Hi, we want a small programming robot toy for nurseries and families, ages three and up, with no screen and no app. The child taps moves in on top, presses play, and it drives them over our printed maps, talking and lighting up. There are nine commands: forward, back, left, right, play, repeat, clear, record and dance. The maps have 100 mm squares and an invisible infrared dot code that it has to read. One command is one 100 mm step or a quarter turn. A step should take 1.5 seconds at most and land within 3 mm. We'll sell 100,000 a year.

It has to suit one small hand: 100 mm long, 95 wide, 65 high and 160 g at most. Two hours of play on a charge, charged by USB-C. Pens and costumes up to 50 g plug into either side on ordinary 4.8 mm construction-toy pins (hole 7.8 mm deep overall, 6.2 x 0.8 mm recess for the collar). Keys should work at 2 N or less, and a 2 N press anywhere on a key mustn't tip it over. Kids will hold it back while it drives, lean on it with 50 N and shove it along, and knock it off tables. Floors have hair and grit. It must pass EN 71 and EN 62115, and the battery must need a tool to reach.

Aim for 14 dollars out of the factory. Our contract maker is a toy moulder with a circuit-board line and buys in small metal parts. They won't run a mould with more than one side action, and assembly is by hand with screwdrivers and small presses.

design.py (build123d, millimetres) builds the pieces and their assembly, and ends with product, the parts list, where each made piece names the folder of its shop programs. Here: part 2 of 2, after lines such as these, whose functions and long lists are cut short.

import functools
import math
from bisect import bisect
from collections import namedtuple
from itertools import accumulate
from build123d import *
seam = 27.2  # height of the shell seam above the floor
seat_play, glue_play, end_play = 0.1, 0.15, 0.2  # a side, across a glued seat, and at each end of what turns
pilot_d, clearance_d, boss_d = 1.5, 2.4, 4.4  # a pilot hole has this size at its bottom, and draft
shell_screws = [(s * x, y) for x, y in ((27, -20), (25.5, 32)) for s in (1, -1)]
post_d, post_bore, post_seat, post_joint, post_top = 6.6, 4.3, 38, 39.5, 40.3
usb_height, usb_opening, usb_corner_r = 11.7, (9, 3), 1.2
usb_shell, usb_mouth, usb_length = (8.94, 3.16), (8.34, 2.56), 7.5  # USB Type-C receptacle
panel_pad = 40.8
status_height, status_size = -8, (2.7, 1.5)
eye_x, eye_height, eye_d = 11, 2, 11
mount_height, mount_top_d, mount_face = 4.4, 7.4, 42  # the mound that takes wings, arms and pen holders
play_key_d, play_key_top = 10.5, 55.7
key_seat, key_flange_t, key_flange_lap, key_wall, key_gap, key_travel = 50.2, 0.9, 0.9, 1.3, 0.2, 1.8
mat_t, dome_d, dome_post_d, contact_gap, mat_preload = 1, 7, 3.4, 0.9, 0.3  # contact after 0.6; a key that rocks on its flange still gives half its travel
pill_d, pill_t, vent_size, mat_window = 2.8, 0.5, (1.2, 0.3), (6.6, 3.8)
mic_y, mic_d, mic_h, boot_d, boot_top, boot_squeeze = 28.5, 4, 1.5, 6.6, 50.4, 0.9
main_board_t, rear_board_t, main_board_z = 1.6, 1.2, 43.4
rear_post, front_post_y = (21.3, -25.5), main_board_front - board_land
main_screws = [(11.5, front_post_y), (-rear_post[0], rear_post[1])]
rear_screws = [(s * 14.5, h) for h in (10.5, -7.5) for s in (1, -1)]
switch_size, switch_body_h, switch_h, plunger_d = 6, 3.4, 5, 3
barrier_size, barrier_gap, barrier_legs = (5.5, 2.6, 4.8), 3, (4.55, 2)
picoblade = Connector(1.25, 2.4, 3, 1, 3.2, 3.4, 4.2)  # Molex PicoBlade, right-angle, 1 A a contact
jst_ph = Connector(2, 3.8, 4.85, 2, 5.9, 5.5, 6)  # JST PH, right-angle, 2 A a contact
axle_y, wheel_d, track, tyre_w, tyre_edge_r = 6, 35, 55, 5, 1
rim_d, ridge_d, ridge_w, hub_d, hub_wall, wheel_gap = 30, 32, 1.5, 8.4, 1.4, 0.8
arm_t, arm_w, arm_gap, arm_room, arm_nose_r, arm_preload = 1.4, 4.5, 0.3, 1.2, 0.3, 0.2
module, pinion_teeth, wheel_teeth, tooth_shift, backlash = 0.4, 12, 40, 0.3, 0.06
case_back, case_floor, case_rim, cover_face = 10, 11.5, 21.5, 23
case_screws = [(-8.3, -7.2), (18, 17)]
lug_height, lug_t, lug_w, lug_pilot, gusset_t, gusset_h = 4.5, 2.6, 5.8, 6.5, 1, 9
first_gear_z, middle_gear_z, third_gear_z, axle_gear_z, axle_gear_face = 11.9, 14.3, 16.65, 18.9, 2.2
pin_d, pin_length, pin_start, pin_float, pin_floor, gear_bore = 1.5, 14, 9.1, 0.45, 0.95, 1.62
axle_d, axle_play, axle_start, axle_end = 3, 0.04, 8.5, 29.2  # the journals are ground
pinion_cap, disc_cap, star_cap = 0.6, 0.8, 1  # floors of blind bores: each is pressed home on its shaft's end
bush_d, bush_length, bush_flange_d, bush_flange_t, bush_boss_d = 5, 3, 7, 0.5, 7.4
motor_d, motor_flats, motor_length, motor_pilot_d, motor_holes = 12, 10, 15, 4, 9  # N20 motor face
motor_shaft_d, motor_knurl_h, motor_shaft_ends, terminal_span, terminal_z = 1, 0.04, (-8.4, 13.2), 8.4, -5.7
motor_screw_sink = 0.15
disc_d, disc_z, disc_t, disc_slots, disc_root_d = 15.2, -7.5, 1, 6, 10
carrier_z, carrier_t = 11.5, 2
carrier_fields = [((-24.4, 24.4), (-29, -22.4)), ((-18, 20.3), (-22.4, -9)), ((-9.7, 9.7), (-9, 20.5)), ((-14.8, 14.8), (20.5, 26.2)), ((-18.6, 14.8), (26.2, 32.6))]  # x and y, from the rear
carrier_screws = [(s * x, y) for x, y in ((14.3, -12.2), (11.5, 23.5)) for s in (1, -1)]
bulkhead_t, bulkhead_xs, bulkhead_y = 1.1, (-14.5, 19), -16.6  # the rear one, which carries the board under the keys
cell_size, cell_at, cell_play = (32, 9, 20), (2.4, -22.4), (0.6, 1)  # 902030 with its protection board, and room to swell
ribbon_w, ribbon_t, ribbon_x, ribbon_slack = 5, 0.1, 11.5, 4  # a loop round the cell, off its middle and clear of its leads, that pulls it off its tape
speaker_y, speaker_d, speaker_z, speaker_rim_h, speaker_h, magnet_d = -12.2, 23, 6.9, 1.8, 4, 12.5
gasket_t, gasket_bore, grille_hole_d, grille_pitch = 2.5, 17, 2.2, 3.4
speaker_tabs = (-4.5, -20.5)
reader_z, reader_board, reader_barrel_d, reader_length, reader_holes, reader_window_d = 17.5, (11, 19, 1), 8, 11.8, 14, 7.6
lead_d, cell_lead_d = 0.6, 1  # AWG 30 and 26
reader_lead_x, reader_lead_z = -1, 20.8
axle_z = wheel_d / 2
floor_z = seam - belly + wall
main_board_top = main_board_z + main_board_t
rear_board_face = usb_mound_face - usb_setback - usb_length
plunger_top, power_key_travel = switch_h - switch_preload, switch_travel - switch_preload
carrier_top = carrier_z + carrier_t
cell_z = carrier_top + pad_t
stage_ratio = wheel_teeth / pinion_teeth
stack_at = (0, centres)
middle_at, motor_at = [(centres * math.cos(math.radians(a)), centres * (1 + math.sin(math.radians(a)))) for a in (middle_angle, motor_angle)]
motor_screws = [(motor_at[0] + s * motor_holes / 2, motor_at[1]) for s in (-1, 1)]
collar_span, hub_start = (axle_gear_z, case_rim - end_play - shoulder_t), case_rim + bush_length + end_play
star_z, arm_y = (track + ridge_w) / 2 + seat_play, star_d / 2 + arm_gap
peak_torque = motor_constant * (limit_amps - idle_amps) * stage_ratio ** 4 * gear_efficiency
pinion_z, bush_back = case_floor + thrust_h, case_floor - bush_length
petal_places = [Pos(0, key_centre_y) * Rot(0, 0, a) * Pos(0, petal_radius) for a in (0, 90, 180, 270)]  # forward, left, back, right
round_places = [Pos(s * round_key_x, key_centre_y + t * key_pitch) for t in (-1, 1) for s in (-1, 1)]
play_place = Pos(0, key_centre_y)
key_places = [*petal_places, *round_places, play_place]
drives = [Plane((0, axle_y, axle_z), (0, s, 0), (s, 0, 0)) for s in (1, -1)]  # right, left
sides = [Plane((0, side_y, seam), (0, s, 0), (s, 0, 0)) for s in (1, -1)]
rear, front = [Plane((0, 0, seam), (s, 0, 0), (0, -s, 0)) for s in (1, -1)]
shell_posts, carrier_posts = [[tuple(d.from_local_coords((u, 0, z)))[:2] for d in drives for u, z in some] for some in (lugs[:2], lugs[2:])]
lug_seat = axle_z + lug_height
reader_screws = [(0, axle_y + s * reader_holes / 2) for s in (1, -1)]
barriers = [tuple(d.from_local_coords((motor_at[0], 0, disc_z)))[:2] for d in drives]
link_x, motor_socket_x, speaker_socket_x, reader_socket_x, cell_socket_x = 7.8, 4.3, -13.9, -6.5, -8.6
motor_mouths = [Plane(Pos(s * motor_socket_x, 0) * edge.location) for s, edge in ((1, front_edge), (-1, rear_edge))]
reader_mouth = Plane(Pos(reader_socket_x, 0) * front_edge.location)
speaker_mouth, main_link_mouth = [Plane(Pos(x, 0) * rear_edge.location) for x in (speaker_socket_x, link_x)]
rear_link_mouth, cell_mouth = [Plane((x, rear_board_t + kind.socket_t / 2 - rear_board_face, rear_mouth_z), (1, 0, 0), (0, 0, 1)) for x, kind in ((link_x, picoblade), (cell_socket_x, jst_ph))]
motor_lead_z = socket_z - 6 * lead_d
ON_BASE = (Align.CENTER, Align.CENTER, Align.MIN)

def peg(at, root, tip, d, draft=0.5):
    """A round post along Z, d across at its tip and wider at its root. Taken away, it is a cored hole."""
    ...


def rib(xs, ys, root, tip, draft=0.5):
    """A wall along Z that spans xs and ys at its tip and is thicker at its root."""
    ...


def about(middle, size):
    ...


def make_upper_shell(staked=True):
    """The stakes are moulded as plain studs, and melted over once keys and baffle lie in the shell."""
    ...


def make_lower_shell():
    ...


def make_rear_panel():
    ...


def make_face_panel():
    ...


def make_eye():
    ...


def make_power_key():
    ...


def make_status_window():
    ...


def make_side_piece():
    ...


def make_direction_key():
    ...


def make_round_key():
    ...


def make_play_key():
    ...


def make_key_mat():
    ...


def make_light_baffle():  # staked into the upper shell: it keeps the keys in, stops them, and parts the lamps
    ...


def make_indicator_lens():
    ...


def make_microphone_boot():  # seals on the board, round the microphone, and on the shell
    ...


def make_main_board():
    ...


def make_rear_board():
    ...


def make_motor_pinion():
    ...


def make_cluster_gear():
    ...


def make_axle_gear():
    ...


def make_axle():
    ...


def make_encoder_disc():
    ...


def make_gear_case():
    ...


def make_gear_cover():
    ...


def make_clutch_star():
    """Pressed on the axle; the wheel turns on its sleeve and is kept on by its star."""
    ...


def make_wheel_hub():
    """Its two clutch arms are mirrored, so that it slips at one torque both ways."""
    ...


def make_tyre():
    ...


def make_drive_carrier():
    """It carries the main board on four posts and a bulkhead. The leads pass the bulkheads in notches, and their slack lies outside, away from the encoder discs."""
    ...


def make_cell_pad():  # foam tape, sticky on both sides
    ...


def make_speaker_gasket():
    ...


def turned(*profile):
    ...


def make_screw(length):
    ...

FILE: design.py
def make_motor_screw():
    """ISO 7046 M1.6 x 3; its origin is the middle of the head's top."""
    with BuildPart() as screw:
        add(turned((0, -3), (0.6, -3), (0.8, -2.8), (0.8, -0.85), (1.5, -0.15), (1.5, 0), (0, 0)))
        for angle in (0, 90):
            Box(1.5, 0.35, 1.2, rotation=(0, 0, angle), mode=Mode.SUBTRACT)
    return screw.part


def make_gear_pin():
    with BuildPart() as pin:
        Cylinder(pin_d / 2, pin_length, align=ON_BASE)
        chamfer(pin.edges().filter_by(GeomType.CIRCLE), 0.15)
    return pin.part


def make_bush():
    bore, r, flange = axle_d / 2, bush_d / 2, bush_flange_d / 2
    return turned((bore, 0), (flange, 0), (flange, bush_flange_t), (r, bush_flange_t), (r, bush_length - 0.2), (r - 0.2, bush_length), (bore, bush_length))


def make_motor_can():
    with BuildPart() as can:
        with BuildSketch():
            Circle(motor_d / 2)
            Rectangle(motor_d, motor_flats, mode=Mode.INTERSECT)
        extrude(amount=-motor_length)
        add([peg((0, 0), 0, 0.7, motor_pilot_d, 0), peg((0, 0), -motor_length, -motor_length - 0.7, motor_pilot_d, 0)])
        add([rib(about(x, 1.4), about(0, 0.6), -motor_length, -motor_length - 1.2, 0) for x in about(0, terminal_span)])  # solder tabs
        add([peg((x, 0), 0, -2.4, 1.6, 0) for x in about(0, motor_holes)], mode=Mode.SUBTRACT)
        add(peg((0, 0), 1, -motor_length - 1, motor_shaft_d + 0.04, 0), mode=Mode.SUBTRACT)
    return can.part


def make_motor_rotor():
    """The shaft, with a straight knurl at each end."""
    tail, nose = [end - case_back for end in motor_shaft_ends]
    with BuildPart() as shaft:
        add(peg((0, 0), tail, nose, motor_shaft_d, 0))
        for start in (tail + 0.3, nose - 1.3):
            with BuildSketch(Plane.XY.offset(start)):
                with PolarLocations(motor_shaft_d / 2, 10):
                    Rectangle(2 * motor_knurl_h, 0.06)
            extrude(amount=1.2)
    return shaft.part


def make_pill():
    with BuildPart() as pill:
        Cylinder(pill_d / 2, pill_t, align=ON_BASE)
    return pill.part


def make_light_barrier():  # its four legs go through the board and are not drawn
    with BuildPart() as fork:
        Box(*barrier_size, align=ON_BASE)
        with Locations((0, 0, 1.5)):
            Box(barrier_gap, *barrier_size[1:], align=ON_BASE, mode=Mode.SUBTRACT)
    return fork.part


def make_cell():
    with BuildPart() as cell:
        Box(*cell_size, align=ON_BASE)
        fillet(cell.edges().filter_by(Axis.Z), 2)
    return cell.part


def make_cell_ribbon():
    """A closed loop; its origin is the middle of the cell's underside, where it passes."""
    across, high = cell_size[1] + 2 * seat_play, cell_size[2] + ribbon_slack
    with BuildPart() as ribbon:
        add(rib(about(0, ribbon_w), about(0, across + 2 * ribbon_t), -ribbon_t, high + ribbon_t, 0))
        add(rib(about(0, ribbon_w + 1), about(0, across), 0, high, 0), mode=Mode.SUBTRACT)
    return ribbon.part


def make_speaker():
    r, magnet = speaker_d / 2, magnet_d / 2
    return turned((0, 0.9), (magnet, 1.1), (gasket_bore / 2 + 0.5, 0), (r, 0), (r, speaker_rim_h), (magnet, speaker_rim_h), (magnet, speaker_h), (0, speaker_h))


def make_map_reader():
    with BuildPart() as reader:
        with BuildSketch():
            RectangleRounded(*reader_board[:2], 1.5)
            with GridLocations(0, reader_holes, 1, 2):
                Circle(clearance_d / 2, mode=Mode.SUBTRACT)
        extrude(amount=reader_board[2])
        add(peg((0, 0), 0, -reader_length, reader_barrel_d, 0))
        add(peg((0, 0), -reader_length, 3 - reader_length, 4, 20), mode=Mode.SUBTRACT)  # the lens and its infrared lamps lie back in here
    return reader.part


def make_microphone():
    with BuildPart() as capsule:
        Cylinder(mic_d / 2, mic_h, align=ON_BASE)
        add(peg((0, 0), mic_h, mic_h - 0.3, 1, 0), mode=Mode.SUBTRACT)
    return capsule.part


def make_usb_socket():
    """USB Type-C receptacle, upright: mouth 8.34 x 2.56, tongue 6.69 x 0.7."""
    with BuildPart() as socket:
        with BuildSketch():
            RectangleRounded(*usb_shell, 1.45)
        extrude(amount=usb_length)
        with BuildSketch(Plane.XY.offset(usb_length)):
            RectangleRounded(*usb_mouth, 1.15)
        extrude(amount=-6.2, mode=Mode.SUBTRACT)
        Box(6.69, 0.7, usb_length - 1.5, align=ON_BASE)
    return socket.part


def make_switch_body():
    with BuildPart() as body:
        Box(switch_size, switch_size, switch_body_h, align=ON_BASE)
        add(peg((0, 0), switch_body_h, 2 - power_key_travel, plunger_d + 0.1, 0), mode=Mode.SUBTRACT)
    return body.part


def make_switch_plunger():
    with BuildPart() as plunger:
        add(peg((0, 0), 2, plunger_top, plunger_d, 0))
    return plunger.part


def make_plug(ways, kind=picoblade, more=0):
    """A keyed plug; its origin is the mouth of its socket."""
    with BuildPart() as plug:
        with BuildSketch(Plane.XY.offset(-kind.plug_depth)):
            Rectangle(ways * kind.pitch + 1 + more, kind.plug_t + more)
            with Locations((0, kind.plug_t / 2)):
                Rectangle(1, 0.5)
        extrude(amount=kind.plug_depth + kind.plug_proud)
    return plug.part


def make_socket(ways, kind=picoblade):
    with BuildPart() as socket:
        Box((ways - 1) * kind.pitch + kind.socket_ends, kind.socket_t, kind.socket_depth, align=(Align.CENTER, Align.CENTER, Align.MAX))
        add(make_plug(ways, kind, -0.02), mode=Mode.SUBTRACT)
    return socket.part


# Placing

def meshing(angle, at, to):
    """The angle of a pinion at `to` whose teeth fall into those of a wheel that stands at `at`, turned by angle."""
    line = math.degrees(math.atan2(to[1] - at[1], to[0] - at[0]))
    return line + 180 - (0.5 - (line - angle) * wheel_teeth / 360) * 360 / pinion_teeth


def lead(*corners, colour, d=lead_d):
    """A wire along straight runs, with bends of three diameters' radius."""
    points = [Vector(c) for c in corners]
    ways = [(b - a).normalized() for a, b in zip(points, points[1:])]
    through = [(points[0], ways[0])]
    bends = [end for corner, before, after in zip(points[1:], ways, ways[1:]) for end in ((corner - before * 3 * d, before), (corner + after * 3 * d, after))]
    for point, way in (*bends, (points[-1], ways[-1])):
        if (point - through[-1][0]).length > 0.2:
            through.append((point, way))
    return {"d": d, "finish": f"{colour} plastic", "through": [["body", list(p), list(w)] for p, w in through]}


def run(start, *legs):
    """The corners of a way from start; each leg, such as ("z", 20), goes along one axis to that coordinate."""
    corners = [tuple(start)]
    for axis, to in legs:
        corners.append(tuple(to if a == axis else v for a, v in zip("xyz", corners[-1])))
    return corners


def pins(mouth, ways, kind=picoblade):
    """Where the wires leave the plug in that socket."""
    return [mouth.from_local_coords(((k - (ways - 1) / 2) * kind.pitch, 0, kind.plug_proud)) for k in range(ways)]


def harness():
    """Every lead begins and ends in the lower half and is plugged in at a board's edge, in the open; the upper shell carries none."""
    leads, bend = [], 3 * lead_d
    for drive, mouth, bulkhead in zip(drives, motor_mouths, (front_post_y, bulkhead_y)):  # over the can, away from the encoder disc, and through the bulkhead's notch
        out, over = mouth.z_dir.Y, axle_z + motor_at[1] + motor_flats / 2 + lead_d
        for pin, u, colour in zip(pins(mouth, 2), about(motor_at[0], terminal_span), ("black", "red")):
            way = run(drive.from_local_coords((u, motor_at[1] + 0.3, terminal_z)), ("z", over), ("x", pin.X), ("y", bulkhead - 3 * out * bend))
            leads.append(lead(*way, *run((pin.X, bulkhead - out * bend, motor_lead_z), ("y", pin.Y + out * bend), ("z", pin.Z), ("y", pin.Y)), colour=colour))
    for pin, colour in zip(pins(reader_mouth, 4), ("red", "yellow", "white", "black")):  # low along the guard, and up outside the front bulkhead
        way = run((pin.X - reader_socket_x + reader_lead_x, axle_y + 2, reader_z + reader_board[2]), ("z", reader_lead_z), ("y", pin.Y + 1.5 * bend))
        leads.append(lead(*way, (pin.X, pin.Y + 1.5 * bend, pin.Z), pin, colour=colour))
    behind_bay = carrier_fields[0][1][0] - 2 * lead_d
    for pin, y, colour in zip(pins(speaker_mouth, 2), about(speaker_tabs[1], picoblade.pitch)[::-1], ("red", "black")):  # under the carrier, and up behind the cell
        way = run((speaker_tabs[0], y, speaker_z + speaker_rim_h), ("z", carrier_z - 1), ("x", pin.X - 2.5), ("y", behind_bay))
        leads.append(lead(*way, (pin.X, behind_bay, pin.Z), pin, colour=colour))
    for pin, y, colour in zip(pins(cell_mouth, 3, jst_ph), (cell_at[1] + k * jst_ph.pitch for k in (1, 0, -1)), ("red", "black", "yellow")):  # along the cell's top
        way = run(pin, ("z", pin.Z + 3 * cell_lead_d), ("y", y))
        leads.append(lead(*way, (cell_at[0] + cell_size[0] / 4, y, cell_z + cell_size[2] + cell_lead_d / 2), colour=colour, d=cell_lead_d))
    for start, end, colour in zip(pins(rear_link_mouth, 6), pins(main_link_mouth, 6), ("red", "red", "white", "yellow", "black", "black")):  # up the rear board
        leads.append(lead(*run(start, ("z", end.Z), ("y", end.Y)), colour=colour))
    return leads


third_angle = meshing(0, (0, 0), stack_at)
middle_gear_angle = meshing(third_angle, stack_at, middle_at)
first_angle = meshing(middle_gear_angle, middle_at, stack_at)
rotor_angle = meshing(first_angle, stack_at, motor_at)

if __name__ == "__main__":
    def on_drives(at=(0, 0), z=0, angle=0, flip=False):
        return [d.location * Location((*at, z), (180 * flip, 0, angle)) for d in drives]

    screw, long_screw, motor_screw, gear_pin, bush = make_screw(6), make_screw(8), make_motor_screw(), make_gear_pin(), make_bush()
    motor_can, motor_rotor, light_barrier, pill = make_motor_can(), make_motor_rotor(), make_light_barrier(), make_pill()
    socket_2, plug_2, socket_6, plug_6 = make_socket(2), make_plug(2), make_socket(6), make_plug(6)
    on_rear_board = rear.location * Pos(0, 0, rear_board_face)

    assembly = Compound(children=[
        Location() * make_lower_shell(),  # Lower shell-1
        Location() * make_upper_shell(),  # Upper shell-1
        rear.location * make_rear_panel(),  # Rear panel-1
        rear.location * make_power_key(),  # Power key-1
        rear.location * Pos(0, status_height) * make_status_window(),  # Status window-1
        front.location * make_face_panel(),  # Face panel-1
        *[front.location * Pos(x, eye_height) * make_eye() for x in (eye_x, -eye_x)],  # Eye
        *[side.location * make_side_piece() for side in sides],  # Side piece
        petal_places[0] * make_direction_key(),  # Forward key-1
        petal_places[1] * make_direction_key(),  # Left key-1
        petal_places[2] * make_direction_key(),  # Back key-1
        petal_places[3] * make_direction_key(),  # Right key-1
        *[place * make_round_key() for place in round_places],  # Round key
        play_place * make_play_key(),  # Play key-1
        Location() * make_indicator_lens(),  # Indicator lens-1
        Location() * make_light_baffle(),  # Light baffle-1
        Pos(0, 0, main_board_top) * make_key_mat(),  # Key mat-1
        *[Pos(place.position.X, place.position.Y, main_board_top + contact_gap) * pill for place in key_places],  # Contact pill
        Pos(0, mic_y, main_board_top) * make_microphone_boot(),  # Microphone boot-1
        Pos(0, mic_y, main_board_top) * make_microphone(),  # Microphone-1
        Pos(0, 0, main_board_z) * make_main_board(),  # Main board-1
        *[Location((*at, main_board_z), (180, 0, 0)) * light_barrier for at in barriers],  # Light barrier
        *[mouth.location * socket_2 for mouth in (*motor_mouths, speaker_mouth)],  # Two-way socket
        *[mouth.location * plug_2 for mouth in (*motor_mouths, speaker_mouth)],  # Two-way plug
        reader_mouth.location * make_socket(4),  # Reader socket-1
        reader_mouth.location * make_plug(4),  # Reader plug-1
        *[mouth.location * socket_6 for mouth in (main_link_mouth, rear_link_mouth)],  # Link socket
        *[mouth.location * plug_6 for mouth in (main_link_mouth, rear_link_mouth)],  # Link plug
        cell_mouth.location * make_socket(3, jst_ph),  # Cell socket-1
        cell_mouth.location * make_plug(3, jst_ph),  # Cell plug-1
        on_rear_board * Pos(0, 0, -rear_board_t) * make_rear_board(),  # Rear board-1
        on_rear_board * Pos(0, usb_height) * make_usb_socket(),  # USB socket-1
        on_rear_board * make_switch_body(),  # Power switch-1
        on_rear_board * make_switch_plunger(),  # Power switch plunger-1
        Location() * make_drive_carrier(),  # Drive carrier-1
        Pos(0, speaker_y, floor_z + 0.1) * make_speaker_gasket(),  # Speaker gasket-1
        Pos(0, speaker_y, speaker_z) * make_speaker(),  # Speaker-1
        Pos(0, axle_y, reader_z) * make_map_reader(),  # Map reader-1
        Pos(*cell_at, carrier_top) * make_cell_pad(),  # Cell pad-1
        Pos(*cell_at, cell_z) * make_cell(),  # Cell-1
        Pos(cell_at[0] + ribbon_x, cell_at[1], cell_z) * make_cell_ribbon(),  # Cell ribbon-1
        *[place * make_gear_case() for place in on_drives()],  # Gear case
        *[place * make_gear_cover() for place in on_drives()],  # Gear cover
        *[place * motor_can for place in on_drives(motor_at, case_back)],  # Motor can
        *[place * motor_rotor for place in on_drives(motor_at, case_back)],  # Motor rotor
        *[place * motor_screw for at in motor_screws for place in on_drives(at, case_floor - motor_screw_sink)],  # Motor screw
        *[place * make_motor_pinion() for place in on_drives(motor_at, pinion_z, rotor_angle)],  # Motor pinion
        *[place * make_encoder_disc() for place in on_drives(motor_at, disc_z)],  # Encoder disc
        *[place * gear_pin for at in (stack_at, middle_at) for place in on_drives(at, pin_start)],  # Gear pin
        *[place * make_cluster_gear() for place in on_drives(stack_at, first_gear_z, first_angle)],  # Cluster gear
        *[place * make_cluster_gear() for place in on_drives(stack_at, third_gear_z, third_angle)],  # Cluster gear
        *[place * make_cluster_gear() for place in on_drives(middle_at, middle_gear_z, middle_gear_angle)],  # Middle gear
        *[place * make_axle_gear() for place in on_drives(z=axle_gear_z)],  # Axle gear
        *[place * make_axle() for place in on_drives()],  # Axle
        *[place * bush for place in on_drives(z=bush_back)],  # Bush
        *[place * bush for place in on_drives(z=case_rim + bush_length, flip=True)],  # Bush
        *[place * make_clutch_star() for place in on_drives()],  # Clutch star
        *[place * make_wheel_hub() for place in on_drives()],  # Wheel hub
        *[place * make_tyre() for place in on_drives(z=track / 2)],  # Tyre
        *[place * screw for at in case_screws for place in on_drives(at, cover_face)],  # Screw
        *[Pos(*at, carrier_top) * screw for at in carrier_screws],  # Screw
        *[Pos(*at, reader_z + reader_board[2]) * screw for at in reader_screws],  # Screw
        *[Pos(*at, main_board_top) * screw for at in main_screws],  # Screw
        *[on_rear_board * Location((*at, -rear_board_t), (180, 0, 0)) * screw for at in rear_screws],  # Screw
        *[Location((*at, post_seat), (180, 0, 0)) * long_screw for at in shell_screws],  # Long screw
        *[Pos(*at, lug_seat + lug_t) * long_screw for at in (*shell_posts, *carrier_posts)],  # Long screw
    ])

    def made(folder, material, finish):
        return {"folder": folder, "material": material, "finish": finish}

    def bought(name, finish, grams, **more):
        return {"bought": name, "finish": finish, "grams": grams, **more}

    def copies(name, first, last):
        return [f"{name}-{k}" for k in range(first, last + 1)]

    def put(names, way, travel=25):
        return {"put": names if isinstance(names, list) else [names], "from": list(way), "travel": travel}

    white, black, ivory = "#f2f0e9 plastic", "#1c1c1e plastic", "#e9e2cc plastic"
    motor = "N20 DC motor 3.7 V 0.45 A stall, 8000 rpm, double shaft with knurled ends"
    switch = "long-travel tactile switch 6 x 6 x 5, stroke 1.3, 1.6 N, 12 V 50 mA"
    up, down, forward, backward = (0, 0, 1), (0, 0, -1), (0, 1, 0), (0, -1, 0)
    keys = dict(zip(("forward key", "left key", "back key", "right key", "repeat key", "clear key", "record key", "dance key", "play key"),
                    ("Forward key-1", "Left key-1", "Back key-1", "Right key-1", *copies("Round key", 1, 4), "Play key-1")))
    bodies, joins, joints, couples, driven, drive_groups, limbs, followers = {"body": ["Lower shell-1"]}, [], [], [], [], [], [], []

    for n, (side, drive) in enumerate(zip(("right", "left"), drives), 1):
        outward, inward = drive.z_dir, -drive.z_dir
        train = [
            (f"{side} wheel", (0, 0), [f"Axle gear-{n}", f"Axle-{n}", f"Clutch star-{n}"]),
            (f"{side} third gear", stack_at, [f"Cluster gear-{n + 2}"]),
            (f"{side} middle gear", middle_at, [f"Middle gear-{n}"]),
            (f"{side} first gear", stack_at, [f"Cluster gear-{n}"]),
            (f"{side} rotor", motor_at, [f"Motor pinion-{n}", f"Motor rotor-{n}", f"Encoder disc-{n}"])]
        for name, at, members in train:
            bodies[name] = members
            joints.append({"name": name, "type": "hinge", "on": "body", "moves": name, "at": list(drive.from_local_coords((*at, case_rim))), "axis": [-1, 0, 0]})
        couples += [{"follows": fast[0], "drive": slow[0], "ratio": -stage_ratio, "between": [fast[2][0], slow[2][0]]} for slow, fast in zip(train, train[1:])]
        bodies[f"{side} rim"], clutch = [f"Wheel hub-{n}", f"Tyre-{n}"], [f"Wheel hub-{n}", f"Clutch star-{n}"]
        joints.append({"name": f"{side} clutch", "type": "hinge", "on": f"{side} wheel", "moves": f"{side} rim", "at": list(drive.from_local_coords((0, 0, track / 2))), "axis": [-1, 0, 0], "holds_by": clutch})
        for way, arm in ((1, "upper"), (-1, "lower")):
            root, name = -math.sqrt((rim_d / 2 - hub_wall) ** 2 - (arm_y + arm_t + arm_room) ** 2), f"{side} {arm} clutch arm"
            low, high = sorted((way * (hub_d / 2 + 0.6), way * (arm_y + arm_t + arm_room / 2)))
            limbs.append({"name": name, "of": f"Wheel hub-{n}", "box": [[root, low, hub_start], [arm_t + arm_gap, high, axle_end + star_cap]],
                          "at": list(drive.from_local_coords((root, way * (arm_y + arm_t / 2), track / 2))), "axis": list(outward * way), "range": [0, 4.5]})
            followers.append({"joint": name, "between": [name, f"Clutch star-{n}"], "toward": -1})
        # The motor gives 0.19 mN m at 0.09 A and 5550 rpm, and 0.64 mN m at the driver's limit, where it takes 0.33 W when blocked; the gears are 123.5 to 1
        driven.append({"joint": f"{side} wheel", "by": [f"Motor can-{n}", f"Motor rotor-{n}"], "rated": 0.015, "peak": round(peak_torque, 2), "speed": 270})
        joins += [[f"{a}-{i}", f"{b}-{n}", "press"] for a, i, b in (
            ("Bush", n, "Gear case"), ("Bush", n + 2, "Gear cover"), ("Gear pin", n, "Gear case"), ("Gear pin", n + 2, "Gear case"), ("Motor pinion", n, "Motor rotor"),
            ("Encoder disc", n, "Motor rotor"), ("Axle gear", n, "Axle"), ("Clutch star", n, "Axle"))]
        joins.append([f"Tyre-{n}", f"Wheel hub-{n}", "snap"])  # stretched over the hub's ridge
        drive_groups += [
            {"group": f"{side} axle", "steps": [{"put": [f"Axle-{n}"]}, put(f"Axle gear-{n}", inward)]},
            {"group": f"{side} cover", "steps": [{"put": [f"Gear cover-{n}"]}, put(f"Bush-{n + 2}", outward)]},
            {"group": f"{side} wheel", "steps": [{"put": [f"Wheel hub-{n}"]}, put(f"Tyre-{n}", outward), put(f"Clutch star-{n}", outward)]},
            {"group": f"{side} drive", "steps": [
                {"put": [f"Gear case-{n}"]}, put(f"Bush-{n}", inward), put([f"Gear pin-{n}", f"Gear pin-{n + 2}"], outward), put([f"Motor can-{n}", f"Motor rotor-{n}"], inward),
                put([f"Motor screw-{n}", f"Motor screw-{n + 2}"], outward), put(f"Motor pinion-{n}", outward), put(f"Encoder disc-{n}", inward),
                put(f"Cluster gear-{n}", outward), put(f"Middle gear-{n}", outward), put(f"Cluster gear-{n + 2}", outward), put(f"@{side} axle", outward),
                put(f"@{side} cover", outward), put([f"Screw-{n}", f"Screw-{n + 2}"], outward), put(f"@{side} wheel", outward)]}]

    for (name, copy), place in zip(keys.items(), key_places):
        bodies[name] = [copy]
        joints.append({"name": name, "type": "slide", "on": "body", "moves": name, "at": [place.position.X, place.position.Y, key_seat], "axis": down, "range": [0, key_travel]})
    for name, copy in (("power key", "Power key-1"), ("power switch", "Power switch plunger-1")):
        bodies[name] = [copy]
        joints.append({"name": name, "type": "slide", "on": "body", "moves": name, "at": [0, -panel_pad, seam], "axis": forward, "range": [0, power_key_travel]})

    main_parts = ["Light barrier-1", "Light barrier-2", *copies("Two-way socket", 1, 3), "Reader socket-1", "Link socket-1"]
    mated = [*zip(copies("Two-way plug", 1, 3), copies("Two-way socket", 1, 3)), ("Reader plug-1", "Reader socket-1"), ("Cell plug-1", "Cell socket-1"),
             *zip(copies("Link plug", 1, 2), copies("Link socket", 1, 2))]
    joins += [[part, "Main board-1", "solder"] for part in (*main_parts, "Microphone-1")]
    joins += [[part, "Rear board-1", "solder"] for part in ("USB socket-1", "Power switch-1", "Link socket-2", "Cell socket-1")]
    joins += [[plug, socket, "press"] for plug, socket in mated]  # held by their friction locks
    joins += [["Key mat-1", copy, "overmould"] for copy in copies("Contact pill", 1, len(keys))]
    joins.append(["Upper shell-1", "Light baffle-1", "stake"])
    joins += [["Status window-1", "Rear panel-1", "glue"], ["Eye-1", "Face panel-1", "glue"], ["Eye-2", "Face panel-1", "glue"],
              ["Cell pad-1", "Drive carrier-1", "glue"], ["Cell-1", "Cell pad-1", "glue"], ["Cell ribbon-1", "Cell pad-1", "glue"]]

    step = 100  # the way of one command

    def tap(key, travel=key_travel):
        return [{"move": {key: travel}, "seconds": 0.2}, {"move": {key: 0}, "seconds": 0.2}]

    product = {
        "name": "Screen-free coding robot",
        "yearly": 100000,
        "pieces": {
            "Lower shell": made("lower_shell", "ABS", white),
            "Upper shell": {**made("upper_shell", "ABS", white), "set": True},
            "Rear panel": made("rear_panel", "ABS", white),
            "Power key": made("power_key", "ABS", white),
            "Status window": made("status_window", "PC", "#77767c plastic"),
            "Face panel": made("face_panel", "ABS", white),
            "Eye": made("eye", "ABS", black),
            "Side piece": made("side_piece", "ABS", "#3f8fc0 plastic"),
            "Forward key": made("direction_key", "ABS", "#49b356 plastic"),
            "Left key": made("direction_key", "ABS", "#dcc022 plastic"),
            "Back key": made("direction_key", "ABS", "#d8384a plastic"),
            "Right key": made("direction_key", "ABS", "#4a95cc plastic"),
            "Round key": made("round_key", "ABS", white),
            "Play key": made("play_key", "ABS", "#f08c28 plastic"),
            "Indicator lens": made("indicator_lens", "PC", "#c9ccd0 plastic"),
            "Light baffle": made("light_baffle", "ABS", black),
            "Key mat": made("key_mat", "silicone", "#a5a3a2 rubber"),
            "Microphone boot": made("microphone_boot", "silicone", "black rubber"),
            "Main board": made("main_board", "FR4", "green plastic"),
            "Rear board": made("rear_board", "FR4", "green plastic"),
            "Drive carrier": made("drive_carrier", "ABS", black),
            "Speaker gasket": made("speaker_gasket", "foam", "black rubber"),
            "Cell pad": made("cell_pad", "foam", "black rubber"),
            "Gear case": made("gear_case", "ABS", black),
            "Gear cover": made("gear_cover", "ABS", black),
            "Motor pinion": made("motor_pinion", "PA6", ivory),
            "Cluster gear": made("cluster_gear", "acetal (POM)", "white plastic"),
            "Middle gear": made("middle_gear", "PA6", ivory),
            "Axle gear": made("axle_gear", "PA6", ivory),
            "Encoder disc": made("encoder_disc", "acetal (POM)", black),
            "Axle": made("axle", "cold-heading steel C10C", "nickel"),
            "Clutch star": made("clutch_star", "PA6", ivory),
            "Wheel hub": made("wheel_hub", "acetal (POM)", white),
            "Tyre": made("tyre", "silicone", "#4a4a4e rubber"),
            "Motor can": bought(motor, "zinc steel", 5.6, threads=[{"male": False, "d": 1.6, "pitch": 0.35, "from": [x, 0, 0], "to": [x, 0, -2.4]} for x in about(0, motor_holes)]),
            "Motor rotor": bought(motor, "steel", 0.15),  # the armature's mass is counted with the can
            "Motor screw": bought("countersunk screw ISO 7046 M1.6x3 with locking patch", "zinc steel", 0.06, material="steel", threads=[{"male": True, "d": 1.6, "pitch": 0.35, "from": [0, 0, -0.85], "to": [0, 0, -3]}]),
            "Gear pin": {"bought": f"ISO2338 {pin_d}x{pin_length}"},
            "Bush": bought("sintered bronze flanged bush 3 x 5 x 3, oil-filled", "bronze", 0.3, material="sintered bronze"),
            "Screw": {"bought": "TAPPING 2x6"},
            "Long screw": {"bought": "TAPPING 2x8"},
            "Contact pill": bought("conductive carbon pill 2.8 x 0.5, 100 ohm", "black rubber", 0.004),
            "Light barrier": bought("photo interrupter GP1S094, gap 3 mm", black, 0.1),
            "Cell": bought("lithium polymer cell 902030, 3.7 V 500 mAh, with protection circuit and thermistor", "aluminium", 10.5),
            "Cell ribbon": bought("polyester ribbon 5 x 0.1, closed to a loop 67 mm round", "white plastic", 0.05),
            "Speaker": bought("speaker 23 mm 8 ohm 1 W", "zinc steel", 3.2),
            "Microphone": bought("electret microphone 4 x 1.5, surface mount", "aluminium", 0.1),

            "Map reader": bought("infrared dot-code reader module 3.3 V 15 mA, with lens and decoder", black, 1.8),
            "USB socket": bought("USB-C receptacle, upright, 5 V 3 A", "#141414 plastic", 0.7),
            "Power switch": bought(switch, black, 0.2),
            "Power switch plunger": bought(switch, black, 0.03),
            "Two-way socket": bought("PicoBlade header 2-way right-angle, 1 A", ivory, 0.1),
            "Two-way plug": bought("PicoBlade plug 2-way, 1 A", "white plastic", 0.05),
            "Reader socket": bought("PicoBlade header 4-way right-angle, 1 A", ivory, 0.15),
            "Reader plug": bought("PicoBlade plug 4-way, 1 A", "white plastic", 0.08),
            "Link socket": bought("PicoBlade header 6-way right-angle, 1 A", ivory, 0.2),
            "Link plug": bought("PicoBlade plug 6-way, 1 A", "white plastic", 0.1),
            "Cell socket": bought("JST PH header 3-way right-angle, 2 A", ivory, 0.4),
            "Cell plug": bought("JST PH plug 3-way, 2 A", "white plastic", 0.15),
        },
        "bodies": bodies,
        "joins": joins,
        "joints": joints,
        "stops": [*({"joint": name, "at": at, "between": [copy, other]} for name, copy in keys.items() for at, other in ((0, "Upper shell-1"), (key_travel, "Light baffle-1"))),
                  {"joint": "power key", "at": 0, "between": ["Power key-1", "Rear panel-1"]},
                  {"joint": "power switch", "at": power_key_travel, "between": ["Power switch plunger-1", "Power switch-1"]}],
        "limbs": limbs,
        "followers": [*followers, {"joint": "power switch", "between": ["Power switch plunger-1", "Power key-1"], "toward": -1}],
        "bends": [["Key mat-1", copy] for copy in keys.values()],
        "couples": couples,
        "drives": driven,
        "tools": [{"on": f"Side piece-{n}", "at": list(side.from_local_coords((0, mount_height, mount_face))), "payload_kg": 0.05} for n, side in enumerate(sides, 1)],
        "rolls": {"along": forward, "wheels": [["right wheel", "Tyre-1"], ["left wheel", "Tyre-2"]]},  # it slides on its skid, and also turns on the spot with its wheels opposed
        # Rails
        #   USB     5 V, 0.3 A: USB socket to the charger on the rear board
        #   BAT     3.7 V, 0.85 A with both motors blocked, speech at full swing and all lamps white, 1.05 A at the sound's crests, laid out for 1.2 A:
        #           cell, its 2 A plug, the 1.5 A fuse beside that on the rear board, and two 1 A contacts a pole of the link
        #   SYS     3.7 V: behind the latch that the power key sets and the controller holds; motors 0.4 A, amplifier 0.23 A, lamps 0.12 A, regulator 0.1 A.
        #           The controller drops the latch at 3.5 V; both motors' start takes 0.15 V more, and the lamps work from 3.3 V
        #   +3V3    3.3 V, 0.1 A: controller, flash, map reader, light barriers, microphone
        # Loads and inputs
        #   Motors          0.09 A running, 0.2 A each as limited by the DRV8847, which also brakes them: a two-wire lead each
        #   Light barriers  soldered to the main board, a timer input each
        #   Map reader      supply, clock and data: four-wire lead
        #   Speaker         PAM8302A: two-wire lead
        #   Power key       by the link to the latch and an input; a long press drops the latch, which cuts the drives
        "cables": harness(),
        "order": [
            *drive_groups,
            {"group": "carrier", "steps": [{"put": ["Drive carrier-1"]}, put("Map reader-1", up), put(copies("Screw", 9, 10), up), put("Cell pad-1", up)]},
            {"group": "cell", "steps": [{"put": ["Cell-1"]}, put("Cell ribbon-1", (1, 0, 0))]},  # the loop slips over the cell's end
            {"group": "key mat", "steps": [{"put": ["Key mat-1"]}, put(copies("Contact pill", 1, len(keys)), down)]},  # the pills are laid in the mould
            {"group": "main board", "steps": [{"put": ["Main board-1"]}, put(main_parts, down), put("Microphone-1", up), put("@key mat", up)]},
            {"group": "top", "steps": [{"put": ["Upper shell-1"]}, put(["Indicator lens-1", "Microphone boot-1", *keys.values()], down, 40), put("Light baffle-1", down, 40)]},
            {"group": "rear board", "steps": [
                {"put": ["Rear board-1"]}, put(["USB socket-1", "Power switch-1", "Power switch plunger-1"], backward), put(["Link socket-2", "Cell socket-1"], forward)]},
            {"group": "rear", "steps": [
                {"put": ["Rear panel-1"]}, put(["Power key-1", "Status window-1"], forward), put("@rear board", forward), put(copies("Screw", 13, 16), forward), put("Link plug-2", up)]},
            {"group": "face", "steps": [{"put": ["Face panel-1"]}, put(copies("Eye", 1, 2), backward)]},
            {"put": ["Lower shell-1"]},
            put("Speaker gasket-1", up, 45), put("Speaker-1", up, 45), put("@carrier", up, 45), put(copies("Screw", 5, 8), up, 45),
            put("@right drive", up, 45), put("@left drive", up, 45), put(copies("Long screw", 5, 10), up, 35), put("@cell", up, 35),
            put("@main board", up), put(copies("Screw", 11, 12), up), put(["Two-way plug-1", "Reader plug-1"], forward, 10), put(copies("Two-way plug", 2, 3), backward, 10),
            put("@rear", up, 40), put("@face", up, 40), put(copies("Side piece", 1, 2), up, 40), put("Link plug-1", backward, 4), put("Cell plug-1", up),
            put("@top", up, 40), put(copies("Long screw", 1, 4), down, 50),
        ],
        "show": [*tap("power key", power_key_travel), {"light": True, "seconds": 0.3}, *tap("forward key"), *tap("forward key"), *tap("back key"), *tap("play key"),
                 *({"move": {"roll": steps * step}, "seconds": 1.25} for steps in (1, 2, 1))],
        "spec": {"size": [None, None, play_key_top], "grams": 130, "volts": 3.7, "run_hours": 2},
    }
